We want a touch-controlled robot puppy for children of about four and up, mostly as a gift. It should walk across a table or hard floor at 2.5 cm a second or better. A touch on one side of the head sends it curving that way, a touch on both sides sends it straight on, and a touch on the chest makes it bark. The eyes light up. Children should be able to set its legs by hand, anywhere from standing to lying down, and the legs must stay put. They will also hold it back while it walks, and that mustn't break it.

Standing with its ears down, it has to fit a space 150 mm long, 110 wide and 130 high in the pack, also if it was switched off in mid-step. Keep it under 250 g with batteries. It runs on two AAA cells, up to 10.5 x 44.5 mm each. The battery door must need a tool, and its fastener must not get lost. For EN 71-1 and ISO 8124, plan on ten-second loads: 90 N pulling on an ear, the tail or a leg, 70 N sideways on a paw, and 50 N from a finger in the eye. Gaps that move under power must stay below 5 mm, so no finger gets in.

We plan 200,000 a year. It sells for about $30, so it can't cost us more than $8 at the factory gate, packed. How it's made and who makes it is up to you.

## Design

**How a dog with posable legs walks**

The awkward pair of wishes is walking and posable legs. Any drive to a paw has to cross a joint that a child turns.

My first idea is a driven wheel in a paw on each side, with two motors for steering. At 25 mm/s a 14.4 mm wheel turns at 33 rpm. A small 3 V motor runs at about 9,000 rpm loaded, so each side needs 270:1, which is more than four steps of 4:1, and then a gear or belt path down the leg. Two such trains and two motors sit badly with an $8 toy. Legs that step need rods through the same joints.

The layout I choose has no driven wheel. One motor swings the hindquarters left and right about an upright waist pin, and every paw holds a wheel that rolls forward only. On each half swing one side is pulled along while the other holds. Nothing powered enters the legs. To steer, the controller keeps the swing to one side of the middle. The price is a wide curve: the dog can't turn on the spot.

**Crank, clutch and waist**

A crank pin at 3.5 mm radius runs in a slotted lever, with 12 mm between crank and waist. The swing is asin(3.5/12) = 17° each way, and the torso's slot stops it at 19°. The wheels stand 32 mm off the centre line, so a swing and back is worth 2 x 32 x 3.5/12 = 19 mm. Three spur stages, 8:32, 8:32 and 8:36, give 72:1, or 125 rpm at the crank: two swings a second and 39 mm/s before losses.

For torque I take the worst floor, where both hind wheels scrub. Half of 250 g at a friction of 0.8 is 1 N. At 45 mm from the waist that needs about 45 mN·m. The crank is rated at 25 mN·m. At mid-stroke, with its pin on the near side, 8.5 mm from the waist, it gives 25 x 8.5/3.5 = 61 mN·m. That is enough.

A held rump is the harder case. The motor stalls at about 3.5 mN·m, so up to 250 mN·m could reach the last gear. That is 28 N on a tooth of module 0.5, 1.8 mm wide, or about 100 MPa with a form factor of 0.3, and acetal won't take it. So a toothed face clutch under a 9 N spring sits between last gear and crank and slips near 30 mN·m, which leaves 3.3 N on the tooth. A child can also twist the rump from outside. For that the lever has two sprung teeth in the waist arm, which click over at an estimated 250 to 320 mN·m, for a friction of 0.2 to 0.25 on the arm's zinc. At mid-stroke the motor puts at most 30 x 15.5/3.5 = 133 mN·m there, so there its own clutch gives way first. Near the ends of the swing the crank's leverage grows, and a held rump may make the lever click instead. A cam on the crank closes two leaf switches that tell the controller left from right.

The gears, crank and lever are moulded acetal, which runs dry on steel pins. The waist arm is die-cast in zinc, because a pull on a hind leg is too much for acetal. Zinc doesn't run dry, so the arm's bore gets a grease that is harmless to ABS, kept off the lever's teeth. The motor stands upright in the neck. Lying lengthwise it needs 34 mm with its shaft, and between the chest wall and the crank's housing there are about 31. Lying either way, it would also need a crown or worm gear to drive the upright crank.

**Legs that click, wheels that hold**

A friction joint would be cheapest for the legs, but plastic under constant squeeze relaxes and the dog would sag. I use a toothed acetal ring, pressed by a 21 N spring into teeth on the body's stub, with a click every 15°. A leg carries about 0.6 N. Even nearly level, with its wheel 33 mm from the pivot, that is 20 mN·m, and the detent clicks near 200. Stops allow 120° of travel, which takes front legs level forward and hind legs level backward.

Each wheel has a 24-tooth ratchet moulded on its acetal hub and a lightly sprung pawl. One tooth is 1.9 mm at the tread, lost at worst on each half swing of about 9 mm. Twelve teeth would lose 3.8. The shells carry pawl pins and spring seats on both sides, so one inner and one outer shell serve all four corners. That saves moulds, and so does using the same gear twice in the train.

**Shells, cells and wires**

At 200,000 a year the plastic pieces are injection moulded, with walls near 1.5 mm and draft on those walls. The shells are ABS. Polypropylene is cheaper, but it doesn't bond well, and I glue the ear shells, screw covers and pivot plugs. Head, torso and rump are left and right halves with a stepped lap at the seam, screwed from the right. Flush covers hide three of the screws, in head and neck. Chin and muzzle close on two glued posts, so no screw shows in the face.

End to end, two AAA cells need 89 mm, and the torso is 73 long. So they lie side by side in the belly, under the gearbox. The door hooks in on the right and closes with an M2 screw on the left. Its neck keeps it in the door, and once undone its thread lies in a pocket there.

One board in the head carries the electronics. Copper foils under the crown and behind the chest sense fingers through the plastic, and two LEDs light a smoked polycarbonate mask from white cups. The motor's start pulls the cells down, so a boost converter holds 3.3 V for controller, voice and eyes. Thin wires run up the neck beside the motor to keyed plugs. None crosses the waist or enters a leg.

The gearbox, legs and head halves are built first. The left torso half then takes the left head, battery tray and gearbox; the wires are plugged in while all is open; and the right halves close over them. The rump closes round the waist arm and the tail's flange, and the legs follow, then cells and door. The user only ever opens the battery door. Opening the torso means prising out a glued cover first, and the head's posts are bonded for good.

**Check against the brief**

- Size: met. 129 mm long, 118 high and 89 wide, or about 132 long and 96 wide with the rump at full swing.
- Mass: estimated at 220 g with cells, 16 g of it the zinc arm; to be weighed. That leaves 30 g.
- Speed: to be tested. With the full ratchet loss I expect (9.3 − 1.9) x 4.2 half swings = 31 mm/s.
- Steering: to be tested. I estimate a curve of 0.45 m radius.
- Touch, bark and lit eyes: provided for; touch through the plastic is to be tested.
- Legs posed by hand: met for range. They should stay put, with about 20 mN·m against a click near 200; to be tested, since the click varies with friction.
- Held while walking: to be tested at every point of the swing. Clutch and lever are there for it, but both slip at torques that vary with friction.
- Ear, 90 N: to be tested, with the peg's bearing in the head. Pulled 30 mm below the peg, the peg sees 2,700 N·mm over 71 mm³ = 38 MPa, near ABS's limit. Gripped at the very tip it sees 52, which is too much for ABS. So the ear's back, which carries the peg, is moulded in polycarbonate with 20% glass, which bears about 90 and still bonds to the ABS ear. It cracks more readily round a screw, so the pilot hole there is 3 mm, where ABS would have 2.8.
- Tail, 90 N: to be tested. A straight pull puts only 3 MPa in its neck, but pulled across at its thick end it sees about 33 MPa. The neck's corners are drawn sharp, which raises that further in ABS, so they must first be rounded and the rump's hole eased to suit.
- Leg, 90 N: to be tested, along with the lever's click on the waist arm and the rump's ABS bosses that clamp it. The spindle's plain section bears it. Even with all the load at its far end, 90 x 11.1 = 1,000 N·mm over 41 mm³ is 24 MPa. But its root has only a 0.3 mm chamfer, and a notch like that can about double the stress. It needs a larger radius there, with room for it in the detent ring. On a hind leg the pull also twists the waist arm: 85 N x 33.5 mm on a blade of 4.4 x 14.4 gives 38 MPa of shear, about what acetal bears, and the neck is only 8 mm deep. Wings and a cross rib stiffen it, but without them the neck would see about 76. So the arm is die-cast in zinc, which bears over 200, at some cost and 13 g more than in acetal.
- Paw, 70 N sideways: to be tested. The collar levers on the stub, and the pivot screw is pulled with 70 x (33 + 7.6)/7.6 = 374 N.
- Eye, 50 N: to be tested. The mask is 1.4 mm thick, with a ribbed baffle behind it.
- Cells: met. The bay takes a 44.5 mm cell with 2.3 mm left for its spring, and two of 10.5 mm side by side in 22 mm.
- Battery door: met. It needs a screwdriver, and the screw stays in the door.
- Moving gaps under 5 mm: to be gauged at both ends of the swing. The rump's floor follows an arc about the waist for this reason.
- Cost: not costed, so the $8 isn't shown yet. Parts, moulds, assembly and packing have to be priced before release. One motor, shared leg shells and moulded ABS all serve it; 40 different mouldings and a zinc casting work against it.

design.py (build123d, millimetres) builds the pieces and their assembly, and ends with product, the parts list, where each made piece names the folder of its shop programs. Its other words: bodies: what moves as one, the first standing still; joins: how the copies of a body hold; joints: a tree, each at 0 in the pose drawn; holds_by: the pair that keeps a setting, or hand, or load; lifted: off the floor for this move; stops: copies that meet at the end of a range; loops: pins that close a linkage; couples: gears, screws, belts and cables; followers: pushed along until they touch; rolls: how it runs on the floor; springs: their two ends; cables: drawn only; order: each copy with the way it comes from, and how far; show: about six seconds of the product at work; along: threaded on before the wire is fixed; bends: pressed aside as the other moves; yearly: how many are made in a year; spec: the ratings, loads, sizes and flows of such a product; drives: what moves each axis. Part 1 of 3:

FILE: design.py
"""Touch-controlled robot puppy. One motor swings its hindquarters, and wheels that roll one way only turn the swing into a walk."""

import math
from collections import namedtuple
from functools import cache

from build123d import *

# The nose points to -x and the left side faces -y. Half shells are drawn as left ones, parted at y = 0.

# A sculpted body: the axis that its sections cross, its side outline (x, z), half widths (station, y), how full
# the sections are on their low and high side (2 is an ellipse), the shift of their widest line, and their lean in y.
Form = namedtuple("Form", "along side widths fullness skew flare", defaults=(0, 0))

# Mouldings and screws
WALL, RIB = 1.5, 1.2
DRAFT, FIT_DRAFT, DEEP_DRAFT = 0.75, 0.6, 1.1  # on walls and posts; on pilot holes and journals; on screw tubes and openings
SEAM = 0.1  # gap round a cap, door or insert
PLAY = 0.2  # running fits, on the diameter
GRIP = 0.04  # light press fits, on the diameter
LEAD = 0.3  # the chamfer on bores, pegs and tabs
KNURL_H, KNURL_GRIP, KNURL_RIDGES = 0.05, 0.02, 12  # a straight knurl stands so proud, in a bore that much under its shaft
FAR = 80  # how far a cutting sketch reaches past the work
SCREW_D, SCREW_L, LONG_SCREW_L, SCREW_HEAD = 2.2, 6.5, 8, 4.2  # thread-forming screws
WASHER_D, WASHER_BORE, WASHER_T = 11, 3.7, 0.8  # the large washers of legs and ears
PILOT_D, CLEAR_D, POST_D, WELL_D, TUBE_D = 1.75, 2.4, 4.4, 4.6, 6.8  # screw bosses
SPIGOT = 1  # a post enters the boss opposite by this much
LAP_H, LAP_LIP = 0.7, 0.92  # along each seam, a tongue on one shell lies behind the lip of the other
COVER_D, COVER_CORE_D, NOTCH = 5.4, 2.8, 1  # the flush covers of screw wells, and the notch to prise one out
LUG = 2.2  # half the thickness of a lug that is clamped between two shells

# Head
HEAD_WALL = 1.6
SKULL = Form("z", ((-22, 52.5), (-35, 53.5), (-47.5, 57), (-53.5, 67), (-54.3, 82), (-53.3, 95), (-50.5, 105.5), (-42.5, 113.7), (-27, 117.3), (-13, 114), (-1.3, 102), (4, 84), (0.5, 69), (-8, 58)),
             ((62, 22.8), (80, 28.3), (98, 27.1), (110, 22.7)), (3.2, 2.4), 0.1)
MUZZLE = Form("x", ((-25, 76), (-32, 90), (-44, 93.2), (-54, 92.2), (-61, 90), (-64.2, 83), (-64.8, 75), (-62.7, 65.5), (-56, 60), (-46, 58.5), (-32, 62)),
              ((-62, 15.3), (-54, 22), (-45, 26)), (2.4, 2.1), -0.02)
CHIN = Form("x", ((-40, 64), (-48, 69), (-57.8, 62.5), (-53.5, 57.5), (-46, 57.5)), ((-49, 13),), (2.2, 2))
SMILE = ((-45, 86), (-44, 68.5), (-52.5, 58))  # the arc on which the muzzle ends
DIMPLES = ((-53.8, 72.7, 4.6), (-48.9, 73, 3), (-50.8, 68.8, 3))  # x, z, diameter
DIMPLE_DEPTH = 0.45
CLEFT, CLEFT_HALF, CLEFT_RISE = ((-64.9, 79), (-62.2, 65.7), (-55.7, 60.5)), 3, 0.9  # the crease between the lips
BRIDGE_HALF, BRIDGE_PROUD = 7.2, 0.7  # the raised band from the nose to the eyes
BROW, BROW_BACK = 1.1, -36  # the raised frame round the eyes, and where it has run out
BROW_FRONT = ((0, 112.4), (13, 112), (21.5, 108), (25.2, 98), (24.8, 89), (21, 81))  # half its outline (y, z)
BROW_ARCH = ((19.6, 85.5), (17, 98), (0, 98))  # where it leaves the muzzle free
PEAK = ((0, 108.1), (4.5, 108.9), (11, 110.6))  # half the point of the brow between the eyes (y, z)
EYES_REAR = ((-50.6, 84.3), (-45.8, 92), (-44.4, 102))  # the eye window from the side: three arcs
EYES_TOP = ((-44.4, 102), (-44.7, 107), (-46.3, 110.2))
EYES_SILL = ((-53.9, 93), (-53, 88.6), (-50.6, 84.3))
EYES_FRONT, EYES_HALF = -58, 21
MASK_SUNK = 0.05
MASK_WALL = 1.4
MASK_PEG_D, MASK_PEG_Z, MASK_PEG_END = 2.4, 99, -47
NOSE_FRONT = ((0, 91.9), (7.4, 90.2), (5.9, 85.8), (0, 83.6))  # half its outline (y, z)
NOSE_BACK, NOSE_TIP, NOSE_TILT, NOSE_ROUND = -59, -64.6, 12, 22
NOSE_TOP_TILT, NOSE_TOP_R = 17, 19
NOSE_FLANGE = (22, 80, 88)  # width, foot and top
CAP_PLACE = Location((-24, 0, 86), (0, 29.5, 0))  # the crown cap's centre, and the way it leaves its mould
CAP_ANGLE, CAP_HALF, CAP_CORNER, CAP_CORNER_RISE = 62, 17, 11, 7
CAP_PROUD = 0.2
CAP_WALL = 1.3
CAP_HOOKS, CAP_HOOK_REACH, CAP_HOOK_DEPTH = (-11, 8), 2.5, 4.2  # ribs that catch under the head's wall
HEAD_SCREWS = ((-30, 108.5, 16), (-12.5, 104, 17))  # x, z, and depth of the pilot hole
COVER_SEATS = (17.5, 16, 12.5)  # from the seam to the covers of both head screws and the front neck screw
FACE_POSTS, FACE_PEG_L = ((-42, 62.5, 15), (-55.5, 74, 18)), 4  # bonded, they hold chin and muzzle shut without a screw in the face
NECK = (-27, -5, 14, 51.8, 72)  # the opening for motor and wires: from x, to x, half width, foot, top
NECK_SCREWS = ((-29.5, 48.5, 12), (2, 63.5, 10))  # through the head's two lugs
NECK_ROOTS = ((-30.8, 56), (-5, 67.2))  # where the lugs enter the head's wall
NECK_LUG_D, NECK_CORNER = 7.4, 3

# Ears, about their pegs
EAR = Form("z", ((0, 6.8), (4.5, 4.4), (8.8, -2.8), (13, -13), (14.3, -23.5), (13.2, -30.5), (9.6, -36.2), (3, -40.2), (-4, -41.4), (-9.5, -40.4), (-13.8, -37), (-15.6, -30.5), (-15.2, -23.5), (-13.1, -13), (-9.1, -2.8), (-4.6, 4.5)),
           ((-32, 6.8), (-15, 7.2), (0, 5.2)), (2.1, 2.1), 0, 0.14)
EAR_INSIDE = EAR._replace(widths=((-17, 4),), fullness=(2.5, 2.5))
EAR_X, EAR_Y, EAR_Z, EAR_SWING = -22.6, 29.9, 98, 34
EAR_WALL, EAR_BACK = 1.5, 1.7
EAR_GROOVE_Z, GROOVE_W, GROOVE_DEPTH = -29.8, 0.8, 0.45
EAR_FACET_Y, EAR_FACET_TILT = -4.55, 20  # the flat at its top
THUMB_Z, THUMB_RIM, THUMB_FLOOR, THUMB_DEPTH = -2, (4.8, 6.2), (3.9, 5.3), 0.6  # the oval dish in that flat
EAR_COLLAR_D, EAR_PEG_D, EAR_SEAT_Y, EAR_BOSS_Y = 12.4, 9, 26.2, 21.5  # the peg bears 90 N on the flap, 30 below it, at 38 MPa
EAR_SCREW_D, EAR_SCREW_L, EAR_SCREW_HEAD, EAR_PILOT_D = 3.5, 9.5, 6.6, 3  # its washer seats on the peg's end; polycarbonate needs the wider pilot hole
EAR_TIP_GAP = 0.8  # between that screw's tip and the floor of its pilot hole
EAR_BOSS_D, EAR_PATCH_D, EAR_PATCH_DEPTH = 15, 20.5, 3.1  # the peg's bearing, and the thicker wall round it
EAR_PINS, EAR_PIN_D = ((0, -13), (0, -32)), 2
EAR_KEEL_X, EAR_KEEL_Z, EAR_KEEL_L = 2.6, -15, 36  # two keels on the back are bonded into the shell, from the peg down
ORING_BORE, ORING_CORD, ORING_SQUEEZED = 9, 1, 0.8
EAR_RECESS = ((-22, 107.5), (-15, 104.5), (-9, 93), (-7, 80), (-11, 66), (-25, 60), (-42, 63), (-47.5, 72), (-46, 79.5), (-39.5, 85), (-36, 94), (-30, 102.7))
EAR_RECESS_DEPTH, EAR_RECESS_DROP = 0.5, 1.3  # its floor is the skull, sunk and lowered, so that it runs out on the cheek

# Torso and rump
TORSO = Form("x", ((37.5, 43), (32.3, 62.2), (18, 69), (1, 69.2), (-16, 69), (-30, 63.5), (-35.5, 50), (-33.5, 38.5), (-27, 26), (-14, 19), (3, 17), (20, 17.4), (32.7, 24.6)),
             ((-30, 17.5), (-12, 24.6), (10, 22.8), (28, 18.4)), (2.4, 2.25), -0.05)
TORSO_SCREW = (31.5, 39.5, 9)
RUMP = Form("x", ((-14, 45), (-3, 68), (15.6, 73.8), (31, 72.2), (42.3, 65.6), (49.3, 53.4), (50.7, 40), (46.5, 26), (36, 16), (20, 11.5), (-5, 22)),
            ((22, 25.8), (45, 16.5)), (2.5, 2.4))
RUMP_RIM = ((13.5, 76), (19, 70.3), (22, 65), (23.5, 58), (24, 45), (24, 33), (23.4, 25), (22.3, 19))
RUMP_FOOT, RUMP_LIP_R = 16.3, 2.5
RUMP_FLOOR_R = 15.5  # a floor reaches to this radius from the waist, and keeps the gap under the belly below 5
RUMP_SCREWS = ((35, 65.5, 10), (38, 23.5, 11))
RUMP_PAD_X = 48.1  # a flat thickens the rear wall between tail and arm
WAIST_X = 16
WAIST_SLOT = (28, 9.1, 43.1, 59.9)  # from x, half width, foot, top; its ends stop the arm at 19 degrees
TAIL_PLACE = Location((47.2, 0, 57.4), (0, 58, 0))
TAIL_ROOT_D, TAIL_D, TAIL_L, TAIL_GROOVE = 9.6, 12, 18.6, 7.6
TAIL_SUNK, TAIL_NECK_D, TAIL_NECK_L, TAIL_FLANGE_D, TAIL_CORE_D = 0.6, 7.8, 1.7, 10, 4.8

# Legs, about their pivots: the outer side faces -y, the wheel hangs at -z
LEG_HALF = ((6.8, 8.7), (11.3, 1.5), (14.5, -9), (15.2, -19), (13.7, -28), (8, -35))
LEG_SIDE = ((0, 11.7), *LEG_HALF, (0, -37.4), *((-x, z) for x, z in LEG_HALF[::-1]))
LEG_OUTER = Form("z", LEG_SIDE, ((-28, 7.8), (-10, 11.2), (0, 10.4)), (2.15, 2.15))
LEG_INNER = Form("z", LEG_SIDE, ((-30, 7.6), (-12, 6.7), (3, 4.9)), (2.5, 2.5))
LEG_Y, LEG_L = 32, 33  # the plane of the wheels; pivot to axle
SHOULDER_X, SHOULDER_ANGLE, HIP_X, HIP_ANGLE = -21.5, 33, 36.7, -20  # angles from the upright, forward
LEG_TRAVEL, HIP_MIDDLE = 120, -35  # between the stops; the shoulder stands in the middle of its travel
PAW_PLACE = Location((0, 0, -20.8), (90, 0, 0))  # the dome's axis
PAW_R, PAW_FOOT, PAW_CAP_R, PAW_SHOULDER, PAW_STEP, PAW_TOP = 14, 2.5, 10, 9, 0.55, 12.4
SCOOP = ((13.1, 5.6), (16.2, 13))  # the cone that is sunk round the dome (radius, height)
PLUG_D = 6.6
PLUG_SEAT, PLUG_RECESS = 8.3, 0.6
STUB_D, STUB_FOOT, STUB_Y, STUB_BLEND = 15.2, 4, 25.5, 6
STUB_PLATE = 3  # the wall under the spindle
COLLAR_GAP, COLLAR_DEPTH = 0.2, 5.2
SPINDLE_D, JOURNAL_D, JOURNAL_FROM, JOURNAL_TO, CUP_D = 7.5, 7.2, 2.6, 4.6, 13.4  # the inner shell's cup runs on the spindle, under the washer
PIVOT_SCREW_D, PIVOT_SCREW_L, PIVOT_SCREW_HEAD, PIVOT_PILOT_D = 2.9, 13, 5.5, 2.3  # it reaches through the spindle into the stub
CUP_STEP, CUP_STEP_R = 0.5, 6  # below this radius the cup's end is set back from the ridge behind the paw's scoop
DETENT_TEETH, DETENT_D, DETENT_INNER_D, DETENT_T, DETENT_H = 24, 10.6, 8.2, 1.9, 0.4
DETENT_KEY_W, DETENT_KEY_R, DETENT_KEY_L = 3, 6.35, 5.7  # long enough to lie in its slot before the spring is pressed
STOP_R, STOP_ANGLE, STOP_H = (5.5, 6.5), 100, 4
DETENT_SPRING = dict(wire=1, outer=9.8, active_coils=2.5, free_length=10.3, fitted_length=6.8)  # 21 N: a leg clicks near 200 mN m
LEG_SCREW_Z = -18.5
WHEEL_D, WHEEL_W, WHEEL_RIBS, RIB_DEPTH, RIB_TIP, WHEEL_CROWN = 14.4, 5, 40, 0.65, 0.2, 0.45
WHEEL_GAP = 0.35
HUB_D, HUB_WEB, TYRE_BORE, AXLE_D, AXLE_L = 9.6, 1.6, 9.35, 2, 10
RATCHET_TEETH, RATCHET_D, RATCHET_DEPTH, RATCHET_BORE, RATCHET_W = 24, 8.4, 0.5, 5, 1.5  # on the hub's inner side; under 2 of lost motion at the tread
PAWL_AT, PAWL_DRAW, PAWL_L, PAWL_W = 20, 20, 7.5, 1.4  # its beak ahead of the wheel's top; its slope off the tangent, which draws it in
PAWL_PIN_D, PAWL_EYE_D, PAWL_ARM, PAWL_ARM_W, PAWL_BEAK_ANGLE = 1.8, 3.8, 3.6, 1.2, 58  # the spring presses on the arm
PAWL_SPRING = dict(wire=0.15, outer=2.2, active_coils=8, free_length=4.6, fitted_length=3.6)  # 0.07 N: the wheel drags 0.12 mN m

# Battery bay, for two IEC R03 (AAA) cells
CELL_D, CELL_L, CELL_Y, CELL_Z = 10.3, 44.3, 5.4, 29.5
BAY_X, BAY_L, BAY_W, BAY_TOP, BAY_WALL = 1.5, 48, 22, 35, 1.2
DOOR_L, DOOR_W, DOOR_CORNER, DOOR_LEVEL, DOOR_BEVEL = 46.4, 22.4, 2, 26, 15  # as wide as this at that level
DOOR_TAB_X, DOOR_TAB_W, DOOR_TAB_Y = 0.7, 8, -19
DOOR_SCREW_Y, DOOR_SCREW_Z = -15, 25.7
DOOR_RIBS, DOOR_HOOK = (-6, 9), (9.6, 14.4, 25.6)  # their x; from y, to y and top of the hooks
CONTACT_T, CONTACT_W, FINGER_W, CONTACT_R, CONTACT_SLOT, CONTACT_HUMP = 0.2, 7.4, 5.4, 0.8, 1, 1
CONTACT_SLOPE, CONTACT_TAG, CONTACT_HOLE, CONTACT_BAR = 28, 3, 1, 3.3
CELL_SPRING = dict(wire=0.4, outer=5.4, active_coils=2, free_length=6, fitted_length=2.5)  # 2.5 to 3.8 N on cells of 43.3 to 44.5
RAIL_SLOT, RAIL_GAP, GUARD_PROUD = 0.3, 5.8, 0.45  # rails hold both edges of each contact, and keep a reversed cell off a plus hump
DOOR_SCREW_D, DOOR_SCREW_L, DOOR_SCREW_HEAD, DOOR_POCKET_D = 2, 10, 4, 2.6  # undone, its thread lies wholly in a pocket of the door
CAPTIVE_D, CAPTIVE_L, CAPTIVE_HOLE = 1.4, 5, 1.7  # its neck, and the door's hole that its thread is driven through once
NUT_FLATS, NUT_T, NUT_BOSS_D = 4, 1.6, 7.2  # the gear case shuts the nut in, within reach of the screw
END_TAG, BRIDGE_TAG, TAG_SUNK = 4.2, 1.5, 0.35  # how far the tags reach once they are folded over
DIVIDER_H, CORE_WINDOW = 2.5, 4  # the rib between the cells; the opening through which the mould forms the bridge's middle rail
MOUNTS, MOUNT_W, MOUNT_Y, MOUNT_REACH = (-8.5, 12.5), 9, 15.9, 3  # tabs of tray and gear case, and their sockets

# Gearbox: three spur stages, 72 to 1
MODULE, PINION_TEETH, GEAR_TEETH, OUTPUT_TEETH, SHIFT, BACKLASH = 0.5, 8, 32, 36, 0.5, 0.07
PINION_D, PINION_ROOT_D, WHEEL_ADDENDUM, WHEEL_DEDENDUM = 5.4, 3.1, 0.35, 0.85  # contact ratio 1.31, and 1.12 with all bearing play taken up
TIP_GAP, PINION_COLLAR = 0.45, (5, 2)  # round a wheel's tips; the plain ring on the motor's pinion
GEAR_W, PINION_W, GEAR_STEP, GEAR_PIN_D, GEAR_PIN_L, GEAR_POST_D = 1.8, 2.8, 2.5, 1.5, 10, 3.3
PIN_CAP_D, PIN_CAP_H = 2.6, 0.8  # shuts a gear pin in
MOTOR_X, SECOND_GEAR_ANGLE = -16.5, 152
CASE_X, CASE_L, CASE_W, CASE_R, CASE_WALL, CASE_H = -2, 46, 31, 3, 1.2, 9.8
STRAP_SCREWS, CASE_SCREW, CASE_DOWELS, DOWEL_D = ((MOTOR_X, 13.1), (MOTOR_X, -13.1)), (18, 12.5), ((-22, 12.5), (18, -12.5)), 2
CRANK_R, CRANK_TO_WAIST, CRANK_PIN_D, CRANK_D, CRANK_FLANGE_D, CAM_R = 3.5, 12, 2.5, 9.6, 10.8, 2.6
CRANK_FLANGE, CRANK_JOURNAL, CAM_H, CRANK_SHAFT_D, CRANK_SHAFT_L = 0.9, 2.5, 2.9, 2, 14
CLUTCH_TEETH, CLUTCH_D, CLUTCH_INNER_D, TOOTH_H = 12, 8.2, 5.2, 0.5
CLUTCH_CUP_D, CLUTCH_CUP_H, CLUTCH_SEAT_T, CLUTCH_HUB_D, CLUTCH_HUB_L = 6.2, 6.4, 0.8, 3.8, 2.4
CLUTCH_SPRING = dict(wire=0.6, outer=5.4, active_coils=3, free_length=7, fitted_length=4.6)  # 9 N: slips near 30 mN m
WAIST_PIN_D, WAIST_PIN_L, WAIST_SEAT_T, WAIST_SEAT_L, WAIST_PAD_H = 3, 30, 0.8, 2.2, 2.4
WAIST_CLIP_D, WAIST_CLIP_T, WAIST_CLIP_GAP, WAIST_GROOVE_D, SLEEVE_D, SLEEVE_END = 11, 0.7, 4.2, 5, 6, 1.5  # an E-clip on the arm's sleeve holds the spring
ARM_EYES, ARM_HUB_D, ARM_FLANGE_D, ARM_FLANGE_T = ((44, 48), (44, 40)), 7, 12, 2
ARM_BLADE, ARM_TOP, ARM_WING = (22.8, 29, 39.5), 58, (32, 2.5, 8.8)  # x where the blade deepens, is full and ends; its top; end, thickness and span of its wings
ARM_RIB_X, ARM_RIB_T, ARM_RIB_H, ARM_RIB_FOOT = 39.3, 2, 3.5, 38  # on both sides of the blade, between the torso and the rump's bosses
ARM_CREST_Z, ARM_CREST_L = 46, 4  # where that rib has its full height
LEVER_W, LEVER_T, LEVER_HUB_D, LEVER_HUB_L = 8, 1.8, 8.1, 2.2
CLICK_INNER_D, CLICK_H, CLICK_ANGLE, CLICK_FLANK = 7.8, 0.8, 16, 45  # two flat-topped teeth
WAIST_SPRING = dict(wire=0.9, outer=10.2, active_coils=2, free_length=11, fitted_length=5.5)
STRAP_W, STRAP_RING, STRAP_RING_Z, STRAP_EAR_D, STRAP_SCREW_L = 11, 2.8, (1, 4), 5, 9.5  # the strap over the motor's end
FORK_SLOT, FORK_L, FORK_BARB = 1.1, 2.5, 0.15  # wires are pressed down into forks
DECK_FORKS = ((4, 13.4, 0, 6), (-5, 13.4, 0, 6), (4, -13.4, 0, 4), (-5, -10.5, 90, 4))  # x, y, the way that the wires run, height
TRAY_FORK = (24, 10, 90, 4)
LEAF_BLOCK, LEAF_X, LEAF_Y, LEAF_L, LEAF_W, LEAF_T, LEAF_GAP = (7, 6.2, 2.8), 12, 3.8, 11.7, 2.2, 0.15, 0.5  # from the crank
LEAF_SCREW_Y, LEAF_SPLAY, LEAF_TAGS, LEAF_TAG_L = 7.7, 20, (-2.4, -0.4), 2.5
LEAF_BIAS = (CLEAR_D - SCREW_D) / 2  # the screw lies against the side of the block's hole, and keeps the block on its rib

# Motor, size 130
MOTOR_D, MOTOR_FLATS, MOTOR_L, MOTOR_CAP, MOTOR_TAGS, MOTOR_TAG_Y = 20.1, 15.1, 25, 5, 3, 6.6
MOTOR_SHAFT_D, MOTOR_SHAFT_L, MOTOR_BOSS_D, MOTOR_BOSS_H, MOTOR_PINION_W = 2, 9, 6.1, 1.6, 3.5

# Electrics in the head
BOARD_PLACE = Location(Plane((-1, -3.2, 74.2), x_dir=(-1, 0, 0), z_dir=(0, 1, 0)))
BOARD_L, BOARD_W, BOARD_T, BOARD_CORNER, BOARD_HOLES = 33.5, 25, 1, 4, ((4.2, 14.6), (30.4, 21.6))
SWITCH_AT, SWITCH_BODY, SWITCH_LEVER, SWITCH_TRAVEL = (1.7, 5.8), (8.6, 4.4, 4.5), (2, 1.5, 4), 2
SWITCH_PINS, SWITCH_LEGS = (-2, 0, 2), (-4.1, 4.1)
KNOB, KNOB_FLANGE, KNOB_CORNER, KNOB_GAP, KNOB_PLAY = (4, 3.6, 5.5), (6, 1), 1.3, 0.55, 0.35  # high, wide, long
BOARD_NOTCH = (15.5, 5, 1.5)  # lets a motor tag pass: middle, width, depth
Plug = namedtuple("Plug", "at ways pitch width height skew hole")
PH, ZH = (2, 4.5, 6, 0.55, 0.75), (1.5, 3.5, 4.5, 0.45, 0.7)  # JST series
PLUGS = {"Cell": Plug((8.6, 4.9), 2, *PH), "Body": Plug((20, 4.9), 6, *PH), "Chest": Plug((30.5, 4.9), 2, *ZH),
         "Speaker": Plug((8.6, 22.4), 2, *ZH), "Crown": Plug((15.1, 22.4), 3, *ZH), "Head": Plug((23, 22.4), 4, *ZH)}
RESERVOIR = Plug((29.5, 13.5), 2, 2, 5, 11, 0, 0.8)  # the motor's capacitor
PLUG_PROUD = 2
BAFFLE_X, BAFFLE_Z, BAFFLE_W, BAFFLE_H, LED_Y, LIGHT_CUP = -41, 97.3, 40, 22.6, 11, (17, 22.4)  # each cup takes in a whole eye
BAFFLE_RIB, BAFFLE_RIB_PITCH, BAFFLE_TAB_W = (36, 1, 4.5), 10, 6  # the ribs: long, thick, high
LED_D, LED_L, LED_FLANGE_D, LED_LEADS, LED_PITCH = 3, 5.2, 3.8, 4, 2.5
SPEAKER_X, SPEAKER_Y, SPEAKER_Z, SPEAKER_D, SPEAKER_H, SPEAKER_RIM, SPEAKER_RIM_T = -22, 19, 78, 28, 5, 2, 1.1
SPEAKER_CUP_D, SPEAKER_TAGS = 13.5, 8.9
SOUND_HOLE_D, SOUND_RINGS = 1.6, ((0, 1), (3.6, 6), (7.2, 12))  # under the right ear
CLAMP_R, CLAMP_ANGLE, CLAMP_H, CLAMP_BORE = 18.2, 35, 4, 23.5
FOIL_L, FOIL_W, FOIL_CORNER, FOIL_T = 10, 8, 2.5, 0.1
CROWN_LAND, CHEST_LAND = ((1.5, 8.5, 26.3), (-0.22, -0.15, -0.96)), ((-30.6, 9.1, 40.8), (0.94, -0.27, 0.21))  # middle and normal, on the right
WIRE_D = 0.9

# Places that follow from the sizes
SLOPE, FIT_SLOPE, DEEP_SLOPE = (math.tan(math.radians(angle)) for angle in (DRAFT, FIT_DRAFT, DEEP_DRAFT))
SHOULDER_Z, HIP_Z = (WHEEL_D / 2 + LEG_L * math.cos(math.radians(a)) for a in (SHOULDER_ANGLE, HIP_ANGLE))
STUB_FACE = LEG_Y - STUB_Y
CASE_Z = BAY_TOP + BAY_WALL
FLOOR_Z, DECK_Z = CASE_Z + CASE_WALL, CASE_Z + CASE_H
MOTOR_Z = DECK_Z + CASE_WALL
GEAR_Z = MOTOR_Z - MOTOR_SHAFT_L
OUTPUT_Z = GEAR_Z + 2 * GEAR_STEP + 0.1
CRANK_X, CRANK_Z = WAIST_X - CRANK_TO_WAIST, OUTPUT_Z + CLUTCH_CUP_H + TOOTH_H
CAM_Z = CRANK_Z + CRANK_JOURNAL
PIN_Z, SHAFT_TOP, LEAF_Z = CASE_Z + 0.9, CAM_Z - 0.8, CAM_Z - SEAM
ARM_Z, LEVER_Z = MOTOR_Z + PLAY, CAM_Z + CAM_H + LEAD
SEAT_Z = LEVER_Z + LEVER_T + WAIST_SPRING["fitted_length"] + WAIST_SEAT_T
WAIST_PIN_Z, WAIST_TOP = FLOOR_Z + 2 * PLAY, SEAT_Z + WAIST_CLIP_T + SLEEVE_END
DOOR_BOSS_Z = DOOR_SCREW_Z + BAY_WALL + DOOR_SCREW_L - CAPTIVE_L
NUT_Z = DOOR_BOSS_Z + BAY_WALL
PAWL_Y = WHEEL_W / 2 + PLAY + PAWL_W / 2  # inward from the plane of the wheel
COVERS = [(x, z, seat) for (x, z, _), seat in zip((*HEAD_SCREWS, NECK_SCREWS[0]), COVER_SEATS)]
ARM_SCREW = (*ARM_EYES[0], 11.5)
SWING = math.degrees(math.asin(CRANK_R / CRANK_TO_WAIST))
STRIDE = round(2 * LEG_Y * CRANK_R / CRANK_TO_WAIST)  # how far one swing and back walks it
RATIO = (GEAR_TEETH / PINION_TEETH) ** 2 * OUTPUT_TEETH / PINION_TEETH
FOOT, HEAD = (Align.CENTER, Align.CENTER, Align.MIN), (Align.CENTER, Align.CENTER, Align.MAX)


def polar(radius, angle, centre=(0, 0)):
    return centre[0] + radius * math.cos(math.radians(angle)), centre[1] + radius * math.sin(math.radians(angle))


def bearing(a, b):
    return math.degrees(math.atan2(b[1] - a[1], b[0] - a[0]))


def centres(teeth):
    return MODULE * (PINION_TEETH + teeth) / 2


MOTOR_AT, CRANK_AT = (MOTOR_X, 0), (CRANK_X, 0)
SECOND_AT = polar(centres(OUTPUT_TEETH), SECOND_GEAR_ANGLE, CRANK_AT)
FIRST_AT = polar(centres(GEAR_TEETH), bearing(MOTOR_AT, SECOND_AT) - math.degrees(math.acos(math.dist(MOTOR_AT, SECOND_AT) / 2 / centres(GEAR_TEETH))), MOTOR_AT)
PAWL_BEAK = polar(RATCHET_D / 2 - RATCHET_DEPTH + SEAM, 90 + PAWL_AT, (0, -LEG_L))
PAWL_PIVOT = polar(PAWL_L, PAWL_AT + PAWL_DRAW, PAWL_BEAK)
PAWL_SEAT = (PAWL_PIVOT[0] + PAWL_ARM_W + PAWL_SPRING["fitted_length"], PAWL_PIVOT[1] + PAWL_ARM)  # the spring's fixed end
CELL_FOOT = CELL_L + CONTACT_HUMP - BAY_L / 2  # from the bay's middle to a cell's minus end
CONTACT_PLACES = [Location((BAY_X + BAY_L / 2, side * CELL_Y, BAY_TOP), (0, 0, 180)) for side in (-1, 1)]
BRIDGE_PLACE = Location((BAY_X - BAY_L / 2, 0, BAY_TOP))
EAR_PLANE = Plane((0, 0, 0), x_dir=(1, 0, 0), z_dir=(0, -1, EAR.flare))


# ---------------------------------------------------------------- sculpted bodies

@cache
def guide(points):
    """A closed spline through the points, as a fine polygon."""
    ahead, behind = Vector(points[1]) - Vector(points[0]), Vector(points[0]) - Vector(points[-1])
    way = (ahead / ahead.length**2 + behind / behind.length**2).normalized()
    curve = Edge.make_spline([*points, points[0]], [way, way], scale=False)
    return [(p.X, p.Y) for p in curve.positions([k / 900 for k in range(900)])]


def plan(widths, first, last):
    """The outline across a body: an ellipse from first to last, swollen to pass through the half widths."""
    middle, reach = (first + last) / 2, (last - first) / 2

    def swell(u):
        return sum(w / math.sqrt(1 - ((a - middle) / reach) ** 2) * math.prod((u - b) / (a - b) for b, _ in widths if b != a) for a, w in widths)

    return [(u := middle + reach * math.cos(t), swell(u) * math.sin(t)) for t in (k * math.pi / 450 for k in range(900))]


def inset(line, depth):
    """A closed polygon, moved inward."""
    ring = list(zip(line[-1:] + line, line, line[1:] + line[:1]))
    depth *= math.copysign(1, sum(p[0] * q[1] - q[0] * p[1] for _, p, q in ring))
    return [(p[0] - depth * (q[1] - o[1]) / math.dist(o, q), p[1] + depth * (q[0] - o[0]) / math.dist(o, q)) for o, p, q in ring]


def span(line, share):
    """The station at that share of a closed polygon's length, and its two sides there."""
    u = min(line)[0] + share * (max(line)[0] - min(line)[0])
    hits = [p[1] + (q[1] - p[1]) * (u - p[0]) / (q[0] - p[0]) for p, q in zip(line, line[1:] + line[:1]) if (p[0] < u) != (q[0] < u)]
    return u, min(hits), max(hits)


@cache
def lofted(form, depth=0):
    """The solid of a form, that deep under its skin: 25 sections, hung on the side outline and the plan."""
    side = guide(form.side if form.along == "x" else tuple(p[::-1] for p in form.side))
    side, top = inset(side, depth), inset(plan(form.widths, min(side)[0], max(side)[0]), depth)
    sections = []
    for k in range(25):
        share = (1 - math.cos(math.radians(3 + 7.25 * k))) / 2
        (u, low, high), half, points = span(side, share), span(top, share)[2], []
        for j in range(24):
            s, c = polar(1, 15 * j)
            n = form.fullness[c > 0]
            r = (abs(c) ** n + abs(s) ** n) ** (-1 / n)
            v, y = (low + high) / 2 + (high - low) / 2 * (r * c + form.skew * (1 - (r * c) ** 2)), half * r * s + form.flare * u
            points.append(Vector(u, y, v) if form.along == "x" else Vector(v, y, u))
        sections.append(Wire([Edge.make_spline(points, periodic=True, parameters=list(range(25)))]))
    return Solid.make_loft(sections)


# ---------------------------------------------------------------- features that several pieces share

def sideways(x, z, y=0):
    """A work plane on a left shell, y out from the parting, that looks outward."""
    return Plane((x, -y, z), x_dir=(1, 0, 0), z_dir=(0, -1, 0))


def land(place, side):
    """The flat that a touch foil sticks on, on the left (-1) or the right (1), looking inward."""
    origin, normal = (Vector(x, side * y, z) for x, y, z in place)
    return Plane(origin, x_dir=normal.cross(Vector(0, 1, 0)), z_dir=normal)


def taper(d, length, mode=Mode.ADD, draft=SLOPE):
    """A round boss or core pin, d across where it starts, that widens by its draft."""
    return Cone(d / 2, d / 2 + draft * length, length, align=FOOT, mode=mode)


def wedge(width, height, length, mode=Mode.ADD, draft=SLOPE):
    """A rib or core blade that widens by its draft."""
    ends = [Wire.make_rect(width + 2 * draft * z, height + 2 * draft * z, Plane.XY.offset(z)) for z in (0, length)]
    return add(Solid.make_loft(ends, ruled=True), mode=mode)


def peg(d, length, draft=SLOPE):
    """A pin whose chamfered tip lies on the work plane."""
    Cone(d / 2 - LEAD, d / 2, LEAD, align=FOOT)
    with Locations((0, 0, LEAD)):
        add(Solid.make_cone(d / 2, d / 2 + draft * (length - LEAD), length - LEAD) if draft else Solid.make_cylinder(d / 2, length - LEAD))


def face_teeth(count, inner_d, outer_d, phase=0, height=TOOTH_H, half_angle=None, flank=None, mode=Mode.ADD):
    """A ring of radial teeth on the work plane: V-shaped, or flat-topped with flanks of that slope. Without a half angle they fill the ring, and it mates with its like."""
    half, ends = math.tan(math.radians(half_angle or 180 / count - 0.5)), []
    for r in (inner_d / 2, outer_d / 2):
        crest = [way * (r * half - height / math.tan(math.radians(flank))) for way in (-1, 1)] if flank else [0]
        ends.append(Wire.make_polygon([(r, -r * half, 0), *[(r, y, height) for y in crest], (r, r * half, 0)]))
    with PolarLocations(0, count, phase):
        add(Solid.make_loft(ends, ruled=True), mode=mode)


def sector(radii, middle, angle):
    with BuildSketch() as sketch:
        with BuildLine():
            arcs = [CenterArc((0, 0), r, middle - angle / 2, angle) for r in radii]
            Line(arcs[0] @ 0, arcs[1] @ 0)
            Line(arcs[0] @ 1, arcs[1] @ 1)
        make_face()
    return sketch.sketch


def boss_cores(screws, right, lug=0):
    """Takes the screw bosses out of a shell's room: posts on the left, tubes on the right."""
    with Locations(*[sideways(x, z, lug) for x, z, _ in screws]):
        taper(TUBE_D if right else POST_D + bool(lug), FAR / 2, Mode.SUBTRACT, DEEP_SLOPE if right else SLOPE)


def screw_holes(screws, right, lug=0):
    """Finishes the bosses: a spigot and a pilot hole on the left, a socket and the screw's well on the right."""
    for x, z, depth in screws:
        if right:
            with Locations(sideways(x, z, lug)):
                bore(WELL_D, SPIGOT)
                Cylinder(CLEAR_D / 2, SPIGOT + WALL, align=FOOT, mode=Mode.SUBTRACT)
            with Locations(sideways(x, z, lug + SPIGOT + WALL)):
                taper(WELL_D, FAR / 2, Mode.SUBTRACT)
        else:
            with Locations(sideways(x, z, -lug - SPIGOT)):
                peg(POST_D - 2 * SLOPE * SPIGOT, 2 * lug + SPIGOT)
                pilot(depth + lug)


def pilot(depth, d=PILOT_D):
    """The hole for a thread-forming screw."""
    taper(d, depth, Mode.SUBTRACT, -FIT_SLOPE)
    lead_in(d)


def lead_in(d, size=LEAD):
    """Chamfers the mouth of a hole that starts on the work plane."""
    Cone(d / 2 + size, d / 2 - SEAM, size + SEAM, align=FOOT, mode=Mode.SUBTRACT)


def bore(d, depth):
    """A plain hole with a chamfered mouth."""
    Cylinder(d / 2, depth, align=FOOT, mode=Mode.SUBTRACT)
    lead_in(d)


def tab_socket(width, height):
    """Takes out of a shell's room a socket with a flared mouth, that a flat tab slides into."""
    wedge(width + SEAM + 2 * RIB, height + SEAM + 2 * RIB, FAR / 4, Mode.SUBTRACT)
    Box(width + SEAM, height + SEAM, MOUNT_REACH - SEAM, align=FOOT)
    wedge(width + SEAM + 4 * LEAD, height + SEAM + 4 * LEAD, 2 * LEAD + SEAM, draft=-1)


def lap(shell, body, wall, right, clear=()):
    """Steps the seam of a half shell: the inner part of the wall stands out as a tongue on the left, and is rebated on the right.
    body gives the solid at a depth under its skin; clear lists places (x, z) where lugs cross the seam."""
    start, end = (LAP_LIP, wall + LEAD) if right else (LAP_LIP + 0.7 * SEAM, wall - SEAM / 4)
    band = section(body(start), Plane.XZ) - section(body(end), Plane.XZ)
    for x, z in clear:
        band -= Face(Wire.make_circle(NECK_LUG_D / 2 + 1 + right * -LEAD, sideways(x, z)))
    if right:
        return extrude(band, LAP_H + SEAM, dir=(0, -1, 0), mode=Mode.SUBTRACT)
    rim = Sketch([face for face in shell.faces().filter_by(Plane.XZ) if abs(face.center().Y) < 1e-3])
    return extrude(Sketch([face for face in (band & rim).faces() if face.area > 1]), LAP_H, dir=(0, 1, 0))


def cover_seat(x, z, seat):
    """Widens a screw's well for its cover, with a notch below."""
    with Locations(sideways(x, z, seat)):
        taper(COVER_D, FAR / 4, Mode.SUBTRACT, DEEP_SLOPE)
    with Locations(sideways(x, z - COVER_D / 2, seat + SEAM)):
        wedge(NOTCH, 1.2 * NOTCH, FAR / 4, Mode.SUBTRACT)


def well_cover(body, x, z, seat):
    """The flush cover of a screw's well in a right shell, cored from behind."""
    with BuildPart() as cover:
        with Locations(sideways(x, z, seat)):
            peg(COVER_D - SEAM / 2, FAR / 4, -FIT_SLOPE)
        add(body(0), mode=Mode.INTERSECT)
        with BuildPart(mode=Mode.SUBTRACT):
            with Locations(sideways(x, z, seat)):
                taper(COVER_CORE_D, FAR / 4, draft=-SLOPE)
            add(body(WALL), mode=Mode.INTERSECT)
        mirror(about=Plane.XZ, mode=Mode.REPLACE)
    return cover.part


def wire_fork(x, y, turn, height, z):
    """Two barbed fingers that hold wires one above the other."""
    half, lean = FORK_SLOT / 2, SLOPE * height
    with BuildPart(mode=Mode.PRIVATE) as fingers:
        with BuildSketch(Plane.YZ):
            Polygon((half - lean, 0), (half + RIB, 0), (half + RIB - lean, height), (half + LEAD, height), (half - FORK_BARB, height - 0.7), (half, height - 1), align=None)
            mirror(about=Plane.YZ)
        extrude(amount=FORK_L, both=True)
        wedge(FORK_L, FAR, height, Mode.INTERSECT, -SLOPE)
    with Locations(Location((x, y, z), (0, 0, turn))):
        add(fingers.part)


def stub_plate(x, z):
    """Takes the thick end of a stub out of a shell's room."""
    with Locations(sideways(x, z, STUB_Y - STUB_PLATE)):
        Cylinder(STUB_D / 2 - 0.6, STUB_PLATE, align=FOOT, mode=Mode.SUBTRACT)


def leg_spindle(x, z, angle, middle):
    """On a stub's face: the leg's spindle with a chamfered root, the teeth of its detent, and its stop."""
    face, length = sideways(x, z, STUB_Y), STUB_FACE + JOURNAL_TO + SEAM
    with Locations(face):
        Cone(SPINDLE_D / 2 + LEAD, SPINDLE_D / 2 - SEAM, LEAD + SEAM, align=FOOT)
        face_teeth(DETENT_TEETH, DETENT_INNER_D, DETENT_D, 180 / DETENT_TEETH - angle, DETENT_H)
    extrude(face * sector(STOP_R, 90 - middle, STOP_ANGLE), STOP_H, taper=FIT_DRAFT)
    with Locations(face.offset(length).reverse()):
        peg(JOURNAL_D, length, (SPINDLE_D - JOURNAL_D) / 2 / (length - LEAD))
        pilot(PIVOT_SCREW_L - WASHER_T + 0.6, PIVOT_PILOT_D)


# ---------------------------------------------------------------- head

def cleft(depth=0, half=CLEFT_HALF, rise=CLEFT_RISE, flat=False):
    """The V that parts the lips; flat, the band that it lies in."""
    arc = Edge.make_three_point_arc(*[(x, 0, z) for x, z in CLEFT])
    apex, axis = arc.radius - depth, Axis(arc.arc_center, (0, -1, 0))
    start = Plane(arc.arc_center, x_dir=arc @ 0 - arc.arc_center, z_dir=(arc @ 0 - arc.arc_center).cross(Vector(0, 1, 0)))
    foot = [(apex - LEAD, half), (apex - LEAD, -half)] if flat else [(apex + rise, half), (apex, 0), (apex + rise, -half)]
    outline = Wire.make_polygon([*foot, (apex + FAR / 4, -half), (apex + FAR / 4, half)])
    return Solid.revolve(start * Face(outline), math.degrees(arc.length / arc.radius) + 10, axis)


@cache
def muzzle(depth=0):
    with BuildPart() as body:
        with BuildSketch(Plane.XZ):
            with BuildLine():
                smile = ThreePointArc(*[(x - depth, z + depth / 2) for x, z in SMILE])
                Polyline(smile @ 1, (-FAR, (smile @ 1).Y), (-FAR, NOSE_FRONT[0][1] + 5), ((smile @ 0).X, NOSE_FRONT[0][1] + 5), smile @ 0)
            make_face()
        extrude(amount=FAR, both=True)
        add(lofted(MUZZLE, depth), mode=Mode.INTERSECT)
        add(cleft(depth), mode=Mode.SUBTRACT)
    return body.part


@cache
def head_body(depth=0):
    """Skull, muzzle and chin."""
    with BuildPart() as body:
        add(lofted(SKULL, depth))
        add(muzzle(depth))
        add(lofted(CHIN, depth))
    return body.part


@cache
def eye_window(gap=0):
    with BuildPart() as window:
        with BuildSketch(Plane.XZ):
            with BuildLine():
                for arc in (EYES_REAR, EYES_TOP, EYES_SILL):
                    ThreePointArc(*arc)
                Polyline(EYES_TOP[2], (EYES_FRONT, EYES_TOP[2][1]), (EYES_FRONT, EYES_SILL[0][1]), EYES_SILL[0])
            make_face()
            if gap:
                offset(amount=gap, kind=Kind.INTERSECTION)
        extrude(amount=FAR / 2, both=True)
    return window.part


@cache
def eye_opening():
    """The window in a left head half, which widens by its draft toward the seam."""
    with BuildPart() as opening:
        add(eye_window(SEAM))
        split(bisect_by=Plane.XZ.offset(-1))
        draft(opening.faces().sort_by(Axis.Y)[1:-1], Plane.XZ.offset(EYES_HALF), FIT_DRAFT)
    return opening.part


@cache
def brow_point():
    """The point of the brow, which laps over the mask between the eyes."""
    with BuildPart() as point:
        with BuildSketch(Plane.YZ.offset(BROW_BACK)):
            with BuildLine():
                edge = Spline(*[(-y, z) for y, z in PEAK[:0:-1]], *PEAK)
                Polyline(edge @ 0, (0, BROW_FRONT[0][1]), edge @ 1)
            make_face()
        extrude(amount=EYES_FRONT - BROW_BACK)
        add(lofted(SKULL, MASK_SUNK - SEAM), mode=Mode.SUBTRACT)
    return point.part


@cache
def nose_notch(gap=0):
    """The nose's outline, from its back to beyond its tip, with draft."""
    middle, reach = (NOSE_FRONT[0][1] + NOSE_FRONT[-1][1]) / 2, (NOSE_FRONT[0][1] - NOSE_FRONT[-1][1]) / 2
    with BuildPart() as notch:
        for x, size in ((NOSE_BACK + gap, 1 + gap / reach), (NOSE_TIP - 2, 0.96 + gap / reach)):
            top, corner, cheek, foot = [(y * size, middle + (z - middle) * size) for y, z in NOSE_FRONT]
            with BuildSketch(Plane.YZ.offset(x)):
                with BuildLine():
                    ThreePointArc(corner, top, (-corner[0], corner[1]))
                    Spline(corner, cheek, foot, (-cheek[0], cheek[1]), (-corner[0], corner[1]))
                make_face()
        loft(ruled=True)
    return notch.part


def nose_relief():
    """Gives the wall behind the nose its draft."""
    half, level = NOSE_FRONT[1]
    with BuildPart(sideways(NOSE_BACK, level + 1, half).reverse()) as relief:
        wedge(2 * SEAM + 0.02, 6, half + 1, draft=DEEP_SLOPE)
    return relief.part


@cache
def cap_sector(gap=0, half=CAP_HALF):
    """The sector of the head that the crown cap fills, in the cap's own frame."""
    slope = math.tan(math.radians(CAP_ANGLE))
    stations = [(CAP_CORNER, 0), (half + gap, CAP_CORNER_RISE * (half - CAP_CORNER) / (CAP_HALF - CAP_CORNER))]
    rows = [(-y, rise) for y, rise in stations[::-1]] + [(0, -0.3)] + stations
    with BuildPart() as region:
        for y, rise in rows:
            with BuildSketch(Plane.XZ.offset(y)):
                reach = FAR / 2 - rise + gap
                Polygon((0, rise - gap), (reach * slope, FAR / 2), (-reach * slope, FAR / 2), align=None)
        loft(ruled=True)
    return region.part

@cache
def neck_opening():
    start, end, half, foot, top = NECK
    with BuildPart() as opening:
        with Locations(sideways((start + end) / 2, (foot + top) / 2, half).reverse()):
            wedge(end - start, top - foot, half + 1)
        fillet(opening.edges().filter_by(Axis.Z).group_by(Axis.Y)[0], NECK_CORNER)
    return opening.part


def switch_place():
    return BOARD_PLACE * Location((*SWITCH_AT, BOARD_T), (0, 0, -90))


@cache
def switch_opening():
    lever = switch_place().position
    with BuildPart() as opening:
        with Locations((lever.X + SWITCH_BODY[2], 0, lever.Z)):
            Box(KNOB[2] + 2, KNOB[1] + 2 * KNOB_PLAY, KNOB[0] + SWITCH_TRAVEL + 2 * KNOB_PLAY)
    return opening.part


@cache
def head_skin():
    """The outside of a left head half, with brow, bridge, lugs, dimples and the ear's recess."""
    with BuildPart() as brow:
        with BuildSketch(Plane.YZ.offset(BROW_BACK)):
            with BuildLine():
                Spline(*BROW_FRONT, tangents=((1, 0), (-0.6, -0.8)))
                Polyline(BROW_FRONT[-1], *BROW_ARCH)
                mirror(about=Plane.YZ)
            make_face()
        extrude(amount=EYES_FRONT - BROW_BACK)
        add(lofted(SKULL, -BROW), mode=Mode.INTERSECT)
    with BuildPart() as recess:
        with BuildSketch(Plane.XZ):
            with BuildLine():
                Spline(*EAR_RECESS, periodic=True)
            make_face()
        extrude(amount=FAR / 2)
        add(Pos(0, 0, -EAR_RECESS_DROP) * lofted(SKULL, EAR_RECESS_DEPTH), mode=Mode.SUBTRACT)
    with BuildPart() as bridge:
        with Locations((NOSE_BACK, 0, NOSE_FRONT[0][1])):
            Box(EYES_REAR[0][0] - NOSE_BACK, 2 * BRIDGE_HALF, 8, align=(Align.MIN, Align.CENTER, Align.CENTER))
        add(lofted(MUZZLE, -BRIDGE_PROUD), mode=Mode.INTERSECT)
    with BuildPart() as dimples:
        for x, z, d in DIMPLES:
            with Locations(sideways(x, z)):
                Cylinder(d / 2, FAR / 2, align=FOOT)
        add(lofted(MUZZLE, DIMPLE_DEPTH), mode=Mode.SUBTRACT)
    with BuildPart() as skin:
        add(lofted(SKULL))
        add(recess.part, mode=Mode.SUBTRACT)
        for feature in (muzzle(), lofted(CHIN), brow.part, bridge.part):
            add(feature)
        split(bisect_by=Plane.XZ)
        with BuildSketch(Plane.XZ.offset(LUG)):  # the lugs that the torso's screws clamp
            for (x, z, _), root in zip(NECK_SCREWS, NECK_ROOTS):
                with Locations((x, z)):
                    Circle(NECK_LUG_D / 2)
                    Rectangle(math.dist((x, z), root), NECK_LUG_D - 2, rotation=bearing((x, z), root), align=(Align.MIN, Align.CENTER))
                    Circle(WELL_D / 2, mode=Mode.SUBTRACT)
        extrude(amount=SEAM / 10 - LUG)
        add(dimples.part, mode=Mode.SUBTRACT)
        with Locations(sideways(EAR_X, EAR_Z, EAR_SEAT_Y)):
            Cylinder(EAR_COLLAR_D / 2 + 0.5, 2, align=HEAD)
            Cylinder(EAR_COLLAR_D / 2 + 0.5, 3, align=FOOT, mode=Mode.SUBTRACT)
    return skin.part


def clamp_screws():
    return [polar(CLAMP_R, CLAMP_ANGLE + turn, (SPEAKER_X, SPEAKER_Z)) for turn in (0, 180)]


def board_screws():
    return [(BOARD_PLACE * Pos(*hole)).position for hole in BOARD_HOLES]


@cache
def head_half(right):
    with BuildPart() as half:
        add(head_skin())
        with BuildPart(mode=Mode.SUBTRACT):
            add(head_body(HEAD_WALL))
            add([CAP_PLACE * cap_sector(SEAM), neck_opening(), nose_notch(SEAM), switch_opening()])
            boss_cores([*HEAD_SCREWS, *FACE_POSTS], right)
            with BuildPart(sideways(EAR_X, EAR_Z, EAR_BOSS_Y), mode=Mode.SUBTRACT):  # the ear's bearing, on a thicker patch of wall
                with Locations((0, 0, -5)):
                    taper(EAR_PATCH_D, FAR / 4)
                add(sideways(EAR_X, EAR_Z, EAR_BOSS_Y).to_local_coords(lofted(SKULL, EAR_PATCH_DEPTH)), mode=Mode.SUBTRACT)
                taper(EAR_BOSS_D, 8)
            with Locations(sideways(NOSE_BACK + SEAM + RIB / 2, NOSE_FLANGE[1] + 2, 3)):  # backs the nose
                wedge(RIB - 2 * SEAM, 4, FAR / 4, Mode.SUBTRACT)
            with Locations(sideways(BAFFLE_X + RIB / 2, BAFFLE_Z, BAFFLE_W / 2 + SEAM)):
                tab_socket(RIB, BAFFLE_TAB_W)
            if right:
                with BuildPart(sideways(SPEAKER_X, SPEAKER_Z, SPEAKER_Y), mode=Mode.SUBTRACT):  # the speaker's seat
                    taper(SPEAKER_D + PLAY, FAR / 4, draft=2 * SLOPE)
                    taper(SPEAKER_D - SPEAKER_RIM, FAR / 4, Mode.SUBTRACT, -2 * SLOPE)
                with Locations(*[sideways(x, z, SPEAKER_Y - SPEAKER_RIM_T - CLAMP_H + WALL) for x, z in clamp_screws()]):
                    taper(POST_D, FAR / 4, Mode.SUBTRACT)
            else:
                with Locations(*[sideways(p.X, p.Z, -p.Y) for p in board_screws()]):
                    taper(POST_D, FAR / 2, Mode.SUBTRACT)
        with BuildPart(mode=Mode.SUBTRACT):
            add(eye_opening())
            add(brow_point(), mode=Mode.SUBTRACT)
        add(nose_relief(), mode=Mode.SUBTRACT)
        lap(half.part, head_body, HEAD_WALL, right, NECK_ROOTS)
        screw_holes(HEAD_SCREWS, right)
        with Locations(sideways(EAR_X, EAR_Z, EAR_SEAT_Y).reverse()):
            taper(EAR_PEG_D + PLAY, EAR_SEAT_Y - EAR_BOSS_Y, Mode.SUBTRACT, -DEEP_SLOPE)
            lead_in(EAR_PEG_D + PLAY)
        for x, z, depth in FACE_POSTS:
            with Locations(sideways(x, z, 0 if right else -FACE_PEG_L)):
                if right:
                    taper(POST_D + SEAM, depth, Mode.SUBTRACT, -SLOPE)
                    lead_in(POST_D + SEAM)
                else:
                    peg(POST_D - 2 * SLOPE * FACE_PEG_L, FACE_PEG_L)
                    taper(CLEAR_D, depth, Mode.SUBTRACT, -FIT_SLOPE)
        if right:
            for cover in COVERS[:2]:
                cover_seat(*cover)
            with Locations(sideways(SPEAKER_X, SPEAKER_Z, SPEAKER_Y)):
                for radius, count in SOUND_RINGS:
                    with PolarLocations(radius, count):
                        taper(SOUND_HOLE_D + PLAY, FAR / 4, Mode.SUBTRACT, -SLOPE)
            with Locations(*[sideways(x, z, SPEAKER_Y - SPEAKER_RIM_T - CLAMP_H + WALL) for x, z in clamp_screws()]):
                pilot(SCREW_L)
            mirror(about=Plane.XZ, mode=Mode.REPLACE)
        else:
            with Locations(*[sideways(p.X, p.Z, -p.Y) for p in board_screws()]):
                pilot(16)
    return half.part


def make_left_head():
    return head_half(False)


def make_right_head():
    return head_half(True)


def make_front_head_cover():
    return well_cover(lambda depth: lofted(SKULL, depth), *COVERS[0])


def make_rear_head_cover():
    return well_cover(lambda depth: lofted(SKULL, depth), *COVERS[1])


def cap_skull(depth):
    return CAP_PLACE.inverse() * lofted(SKULL, depth)


def make_crown_cap():
    with BuildPart() as hooks:
        with Locations(*[(x, 0, 0) for x in CAP_HOOKS]):
            wedge(RIB - 0.6, 2 * (CAP_HALF + CAP_HOOK_REACH), FAR / 2)
        add(cap_skull(CAP_HOOK_DEPTH), mode=Mode.SUBTRACT)
        with BuildPart(mode=Mode.INTERSECT):
            add(cap_sector())
            add(cap_skull(CAP_WALL / 2), mode=Mode.INTERSECT)
            add(cap_skull(HEAD_WALL + SEAM))
    with BuildPart() as cap:
        add(cap_sector())
        add(cap_skull(-CAP_PROUD), mode=Mode.INTERSECT)
        with BuildPart(mode=Mode.SUBTRACT):
            add(cap_skull(CAP_WALL - CAP_PROUD))
            with Locations(land(CROWN_LAND, -1), land(CROWN_LAND, 1)):
                Cylinder(FOIL_L + 2, 3, align=HEAD, mode=Mode.SUBTRACT)
        add(hooks.part)
    return cap.part


def mask_skirt(gap=0):
    """The mask's lower edge runs on behind the muzzle at its full thickness."""
    with BuildPart() as skirt:
        with BuildSketch(Plane.XZ):
            with BuildLine():
                ThreePointArc(*EYES_SILL)
                offset(amount=MASK_WALL + gap)
            make_face()
        extrude(amount=FAR / 2, both=True)
    return skirt.part


def make_eye_mask():
    with BuildPart() as mask:
        add(eye_window())
        add(lofted(SKULL, MASK_SUNK), mode=Mode.INTERSECT)
        with BuildPart(mode=Mode.SUBTRACT):
            add(lofted(SKULL, MASK_SUNK + MASK_WALL))
            add(mask_skirt(), mode=Mode.SUBTRACT)
        with Locations(Plane((MASK_PEG_END, 0, MASK_PEG_Z), z_dir=(-1, 0, 0))):
            peg(MASK_PEG_D - 1.5 * SEAM, 4.6, FIT_SLOPE)
    return mask.part


def oval_cup(width, height, length, draft, mode=Mode.ADD):
    ends = [Wire([Edge.make_ellipse(width / 2 + draft * z, height / 2 + draft * z, Plane.XY.offset(z))]) for z in (0, length)]
    return add(Solid.make_loft(ends, ruled=True), mode=mode)


def make_light_baffle():
    """Each white cup spreads the light of one wide-angle LED behind the smoked mask."""
    front = Plane((BAFFLE_X + RIB, 0, BAFFLE_Z), x_dir=(0, -1, 0), z_dir=(-1, 0, 0))
    with BuildPart() as baffle:
        with Locations(front):
            with Locations((0, MASK_PEG_Z - BAFFLE_Z)):  # takes the mask's peg, and joins the cups
                wedge(2 * LED_Y, POST_D + PLAY, 15, draft=-SLOPE)
            with Locations((-LED_Y, 0), (LED_Y, 0)):
                oval_cup(*LIGHT_CUP, 15, -SLOPE)
                oval_cup(*[size - 2 * RIB - PLAY for size in LIGHT_CUP], 15, SLOPE, Mode.SUBTRACT)
        add(lofted(SKULL, HEAD_WALL + 0.4), mode=Mode.INTERSECT)
        add(mask_skirt(LEAD), mode=Mode.SUBTRACT)
        with BuildSketch(front):
            RectangleRounded(BAFFLE_W, BAFFLE_H, LIGHT_CUP[0] / 2)
            with BuildSketch() as tabs:
                Rectangle(BAFFLE_W + 2 * MOUNT_REACH - 2 * SEAM, BAFFLE_TAB_W)
                chamfer(tabs.vertices(), 2 * LEAD)
        extrude(amount=RIB)
        with Locations(front), Locations((-LED_Y, 0), (LED_Y, 0)):
            bore(LED_D + SEAM, RIB)
        with Locations(front * Rot(180, 0, 0)), GridLocations(0, BAFFLE_RIB_PITCH, 1, 2):  # backs the mask against a finger
            wedge(*BAFFLE_RIB, draft=-SLOPE)
        with Locations(front * Pos(0, MASK_PEG_Z - BAFFLE_Z, BAFFLE_X + RIB - MASK_PEG_END - 0.5)):
            Cylinder(MASK_PEG_D / 2, 15, align=FOOT, mode=Mode.SUBTRACT)
            with Locations(Rot(180, 0, 0)):
                taper(MASK_PEG_D - PLAY, BAFFLE_X - MASK_PEG_END - 0.5, Mode.SUBTRACT, -SLOPE)
    return baffle.part


def make_nose():
    width, foot, top = NOSE_FLANGE
    with BuildPart() as flange:
        with Locations((NOSE_BACK, 0, foot)):
            Box(RIB, width, top - foot, align=(Align.MAX, Align.CENTER, Align.MIN))
        add(lofted(MUZZLE, HEAD_WALL + SEAM), mode=Mode.INTERSECT)
    with BuildPart() as nose:
        add(nose_notch())
        with Locations(Location((NOSE_TIP, 0, NOSE_FRONT[3][1]), (0, NOSE_TILT, 0))):
            Cylinder(NOSE_ROUND, FAR, align=(Align.MIN, Align.CENTER, Align.CENTER), mode=Mode.INTERSECT)
        with Locations(Location((NOSE_BACK, 0, NOSE_FRONT[0][1] - PLAY), (0, 90 - NOSE_TOP_TILT, 0))):
            Cylinder(NOSE_TOP_R, FAR, align=(Align.MIN, Align.CENTER, Align.CENTER), mode=Mode.INTERSECT)
        fillet(nose.faces().sort_by(Axis.X)[0].edges(), 0.5)
        add(flange.part)
        with BuildSketch(Plane.YZ.offset(NOSE_BACK)):
            with Locations((0, NOSE_FRONT[0][1] - 3.9)):
                Ellipse(4.8, 2.3)
        extrude(amount=-2.4, mode=Mode.SUBTRACT)
    return nose.part


def ear_facet():
    return Location((0, EAR_FACET_Y, 0), (90 - EAR_FACET_TILT, 0, 0))


@cache
def ear_room(depth):
    """The hollow of a left ear, that deep under its skin and under the dish."""
    with BuildPart() as room:
        add(lofted(EAR, depth))
        with Locations(ear_facet() * Pos(0, 0, -depth - THUMB_DEPTH / 2)):
            Box(FAR, FAR, 10, align=FOOT, mode=Mode.SUBTRACT)
    return room.part


@cache
def ear(right):
    with BuildPart() as shell:
        add(lofted(EAR))
        split(bisect_by=EAR_PLANE)
        with Locations(ear_facet()):
            Box(FAR, FAR, 5, align=FOOT, mode=Mode.SUBTRACT)
        for size, level in ((THUMB_FLOOR, -THUMB_DEPTH), (THUMB_RIM, SEAM)):
            with BuildSketch(ear_facet() * Pos(0, THUMB_Z, level)):
                Ellipse(*size)
        loft(ruled=True, mode=Mode.SUBTRACT)
        with BuildPart(mode=Mode.SUBTRACT):
            with Locations((0, 0, EAR_GROOVE_Z)):
                Box(FAR, FAR, GROOVE_W)
            add(lofted(EAR, GROOVE_DEPTH), mode=Mode.SUBTRACT)
        with BuildPart(mode=Mode.SUBTRACT):
            add(ear_room(EAR_WALL))
            with Locations(*[sideways(x, z, -EAR.flare * z + 1) for x, z in EAR_PINS]):
                taper(EAR_PIN_D, 10, Mode.SUBTRACT)
        if right:
            mirror(about=Plane.XZ, mode=Mode.REPLACE)
    return shell.part


@cache
def ear_back(right):
    peg_end = sideways(0, 0, EAR_BOSS_Y - ORING_SQUEEZED - EAR_Y)
    with BuildPart() as keels:
        with Locations(*[sideways(side * EAR_KEEL_X, EAR_KEEL_Z, -3) for side in (-1, 1)]):
            wedge(WALL + PLAY, EAR_KEEL_L, 15, draft=-SLOPE)
        add(ear_room(EAR_WALL + SEAM), mode=Mode.INTERSECT)
        split(bisect_by=EAR_PLANE.offset(-SEAM))
    with BuildPart() as back:
        add(lofted(EAR_INSIDE))
        split(bisect_by=EAR_PLANE.offset(-EAR_BACK))
        split(bisect_by=EAR_PLANE, keep=Keep.BOTTOM)
        with Locations(sideways(0, 0, -EAR_BACK / 2).reverse()):
            Cylinder(EAR_COLLAR_D / 2, EAR_Y - EAR_SEAT_Y - EAR_BACK / 2, align=FOOT)
        with Locations(peg_end):
            peg(EAR_PEG_D - SEAM / 2, EAR_SEAT_Y - EAR_BOSS_Y + ORING_SQUEEZED, FIT_SLOPE)
        with Locations(sideways(0, 0, -0.5)):  # the floor of the pilot hole, which ties the keels
            wedge(2 * EAR_KEEL_X, POST_D + 1, 2, draft=-SLOPE)
        with Locations(peg_end):
            pilot(EAR_SCREW_L - WASHER_T + EAR_TIP_GAP, EAR_PILOT_D)
        add(keels.part)
        with Locations(*[sideways(x, z, -EAR.flare * z - 1) for x, z in EAR_PINS]):
            taper(POST_D, 4, draft=-SLOPE)
        with Locations(*[sideways(x, z, -EAR.flare * z + 3).reverse() for x, z in EAR_PINS]):
            bore(EAR_PIN_D + SEAM, 2.5)
        if right:
            mirror(about=Plane.XZ, mode=Mode.REPLACE)
    return back.part


def make_left_ear():
    return ear(False)


def make_right_ear():
    return ear(True)


def make_left_ear_back():
    return ear_back(False)


def make_right_ear_back():
    return ear_back(True)
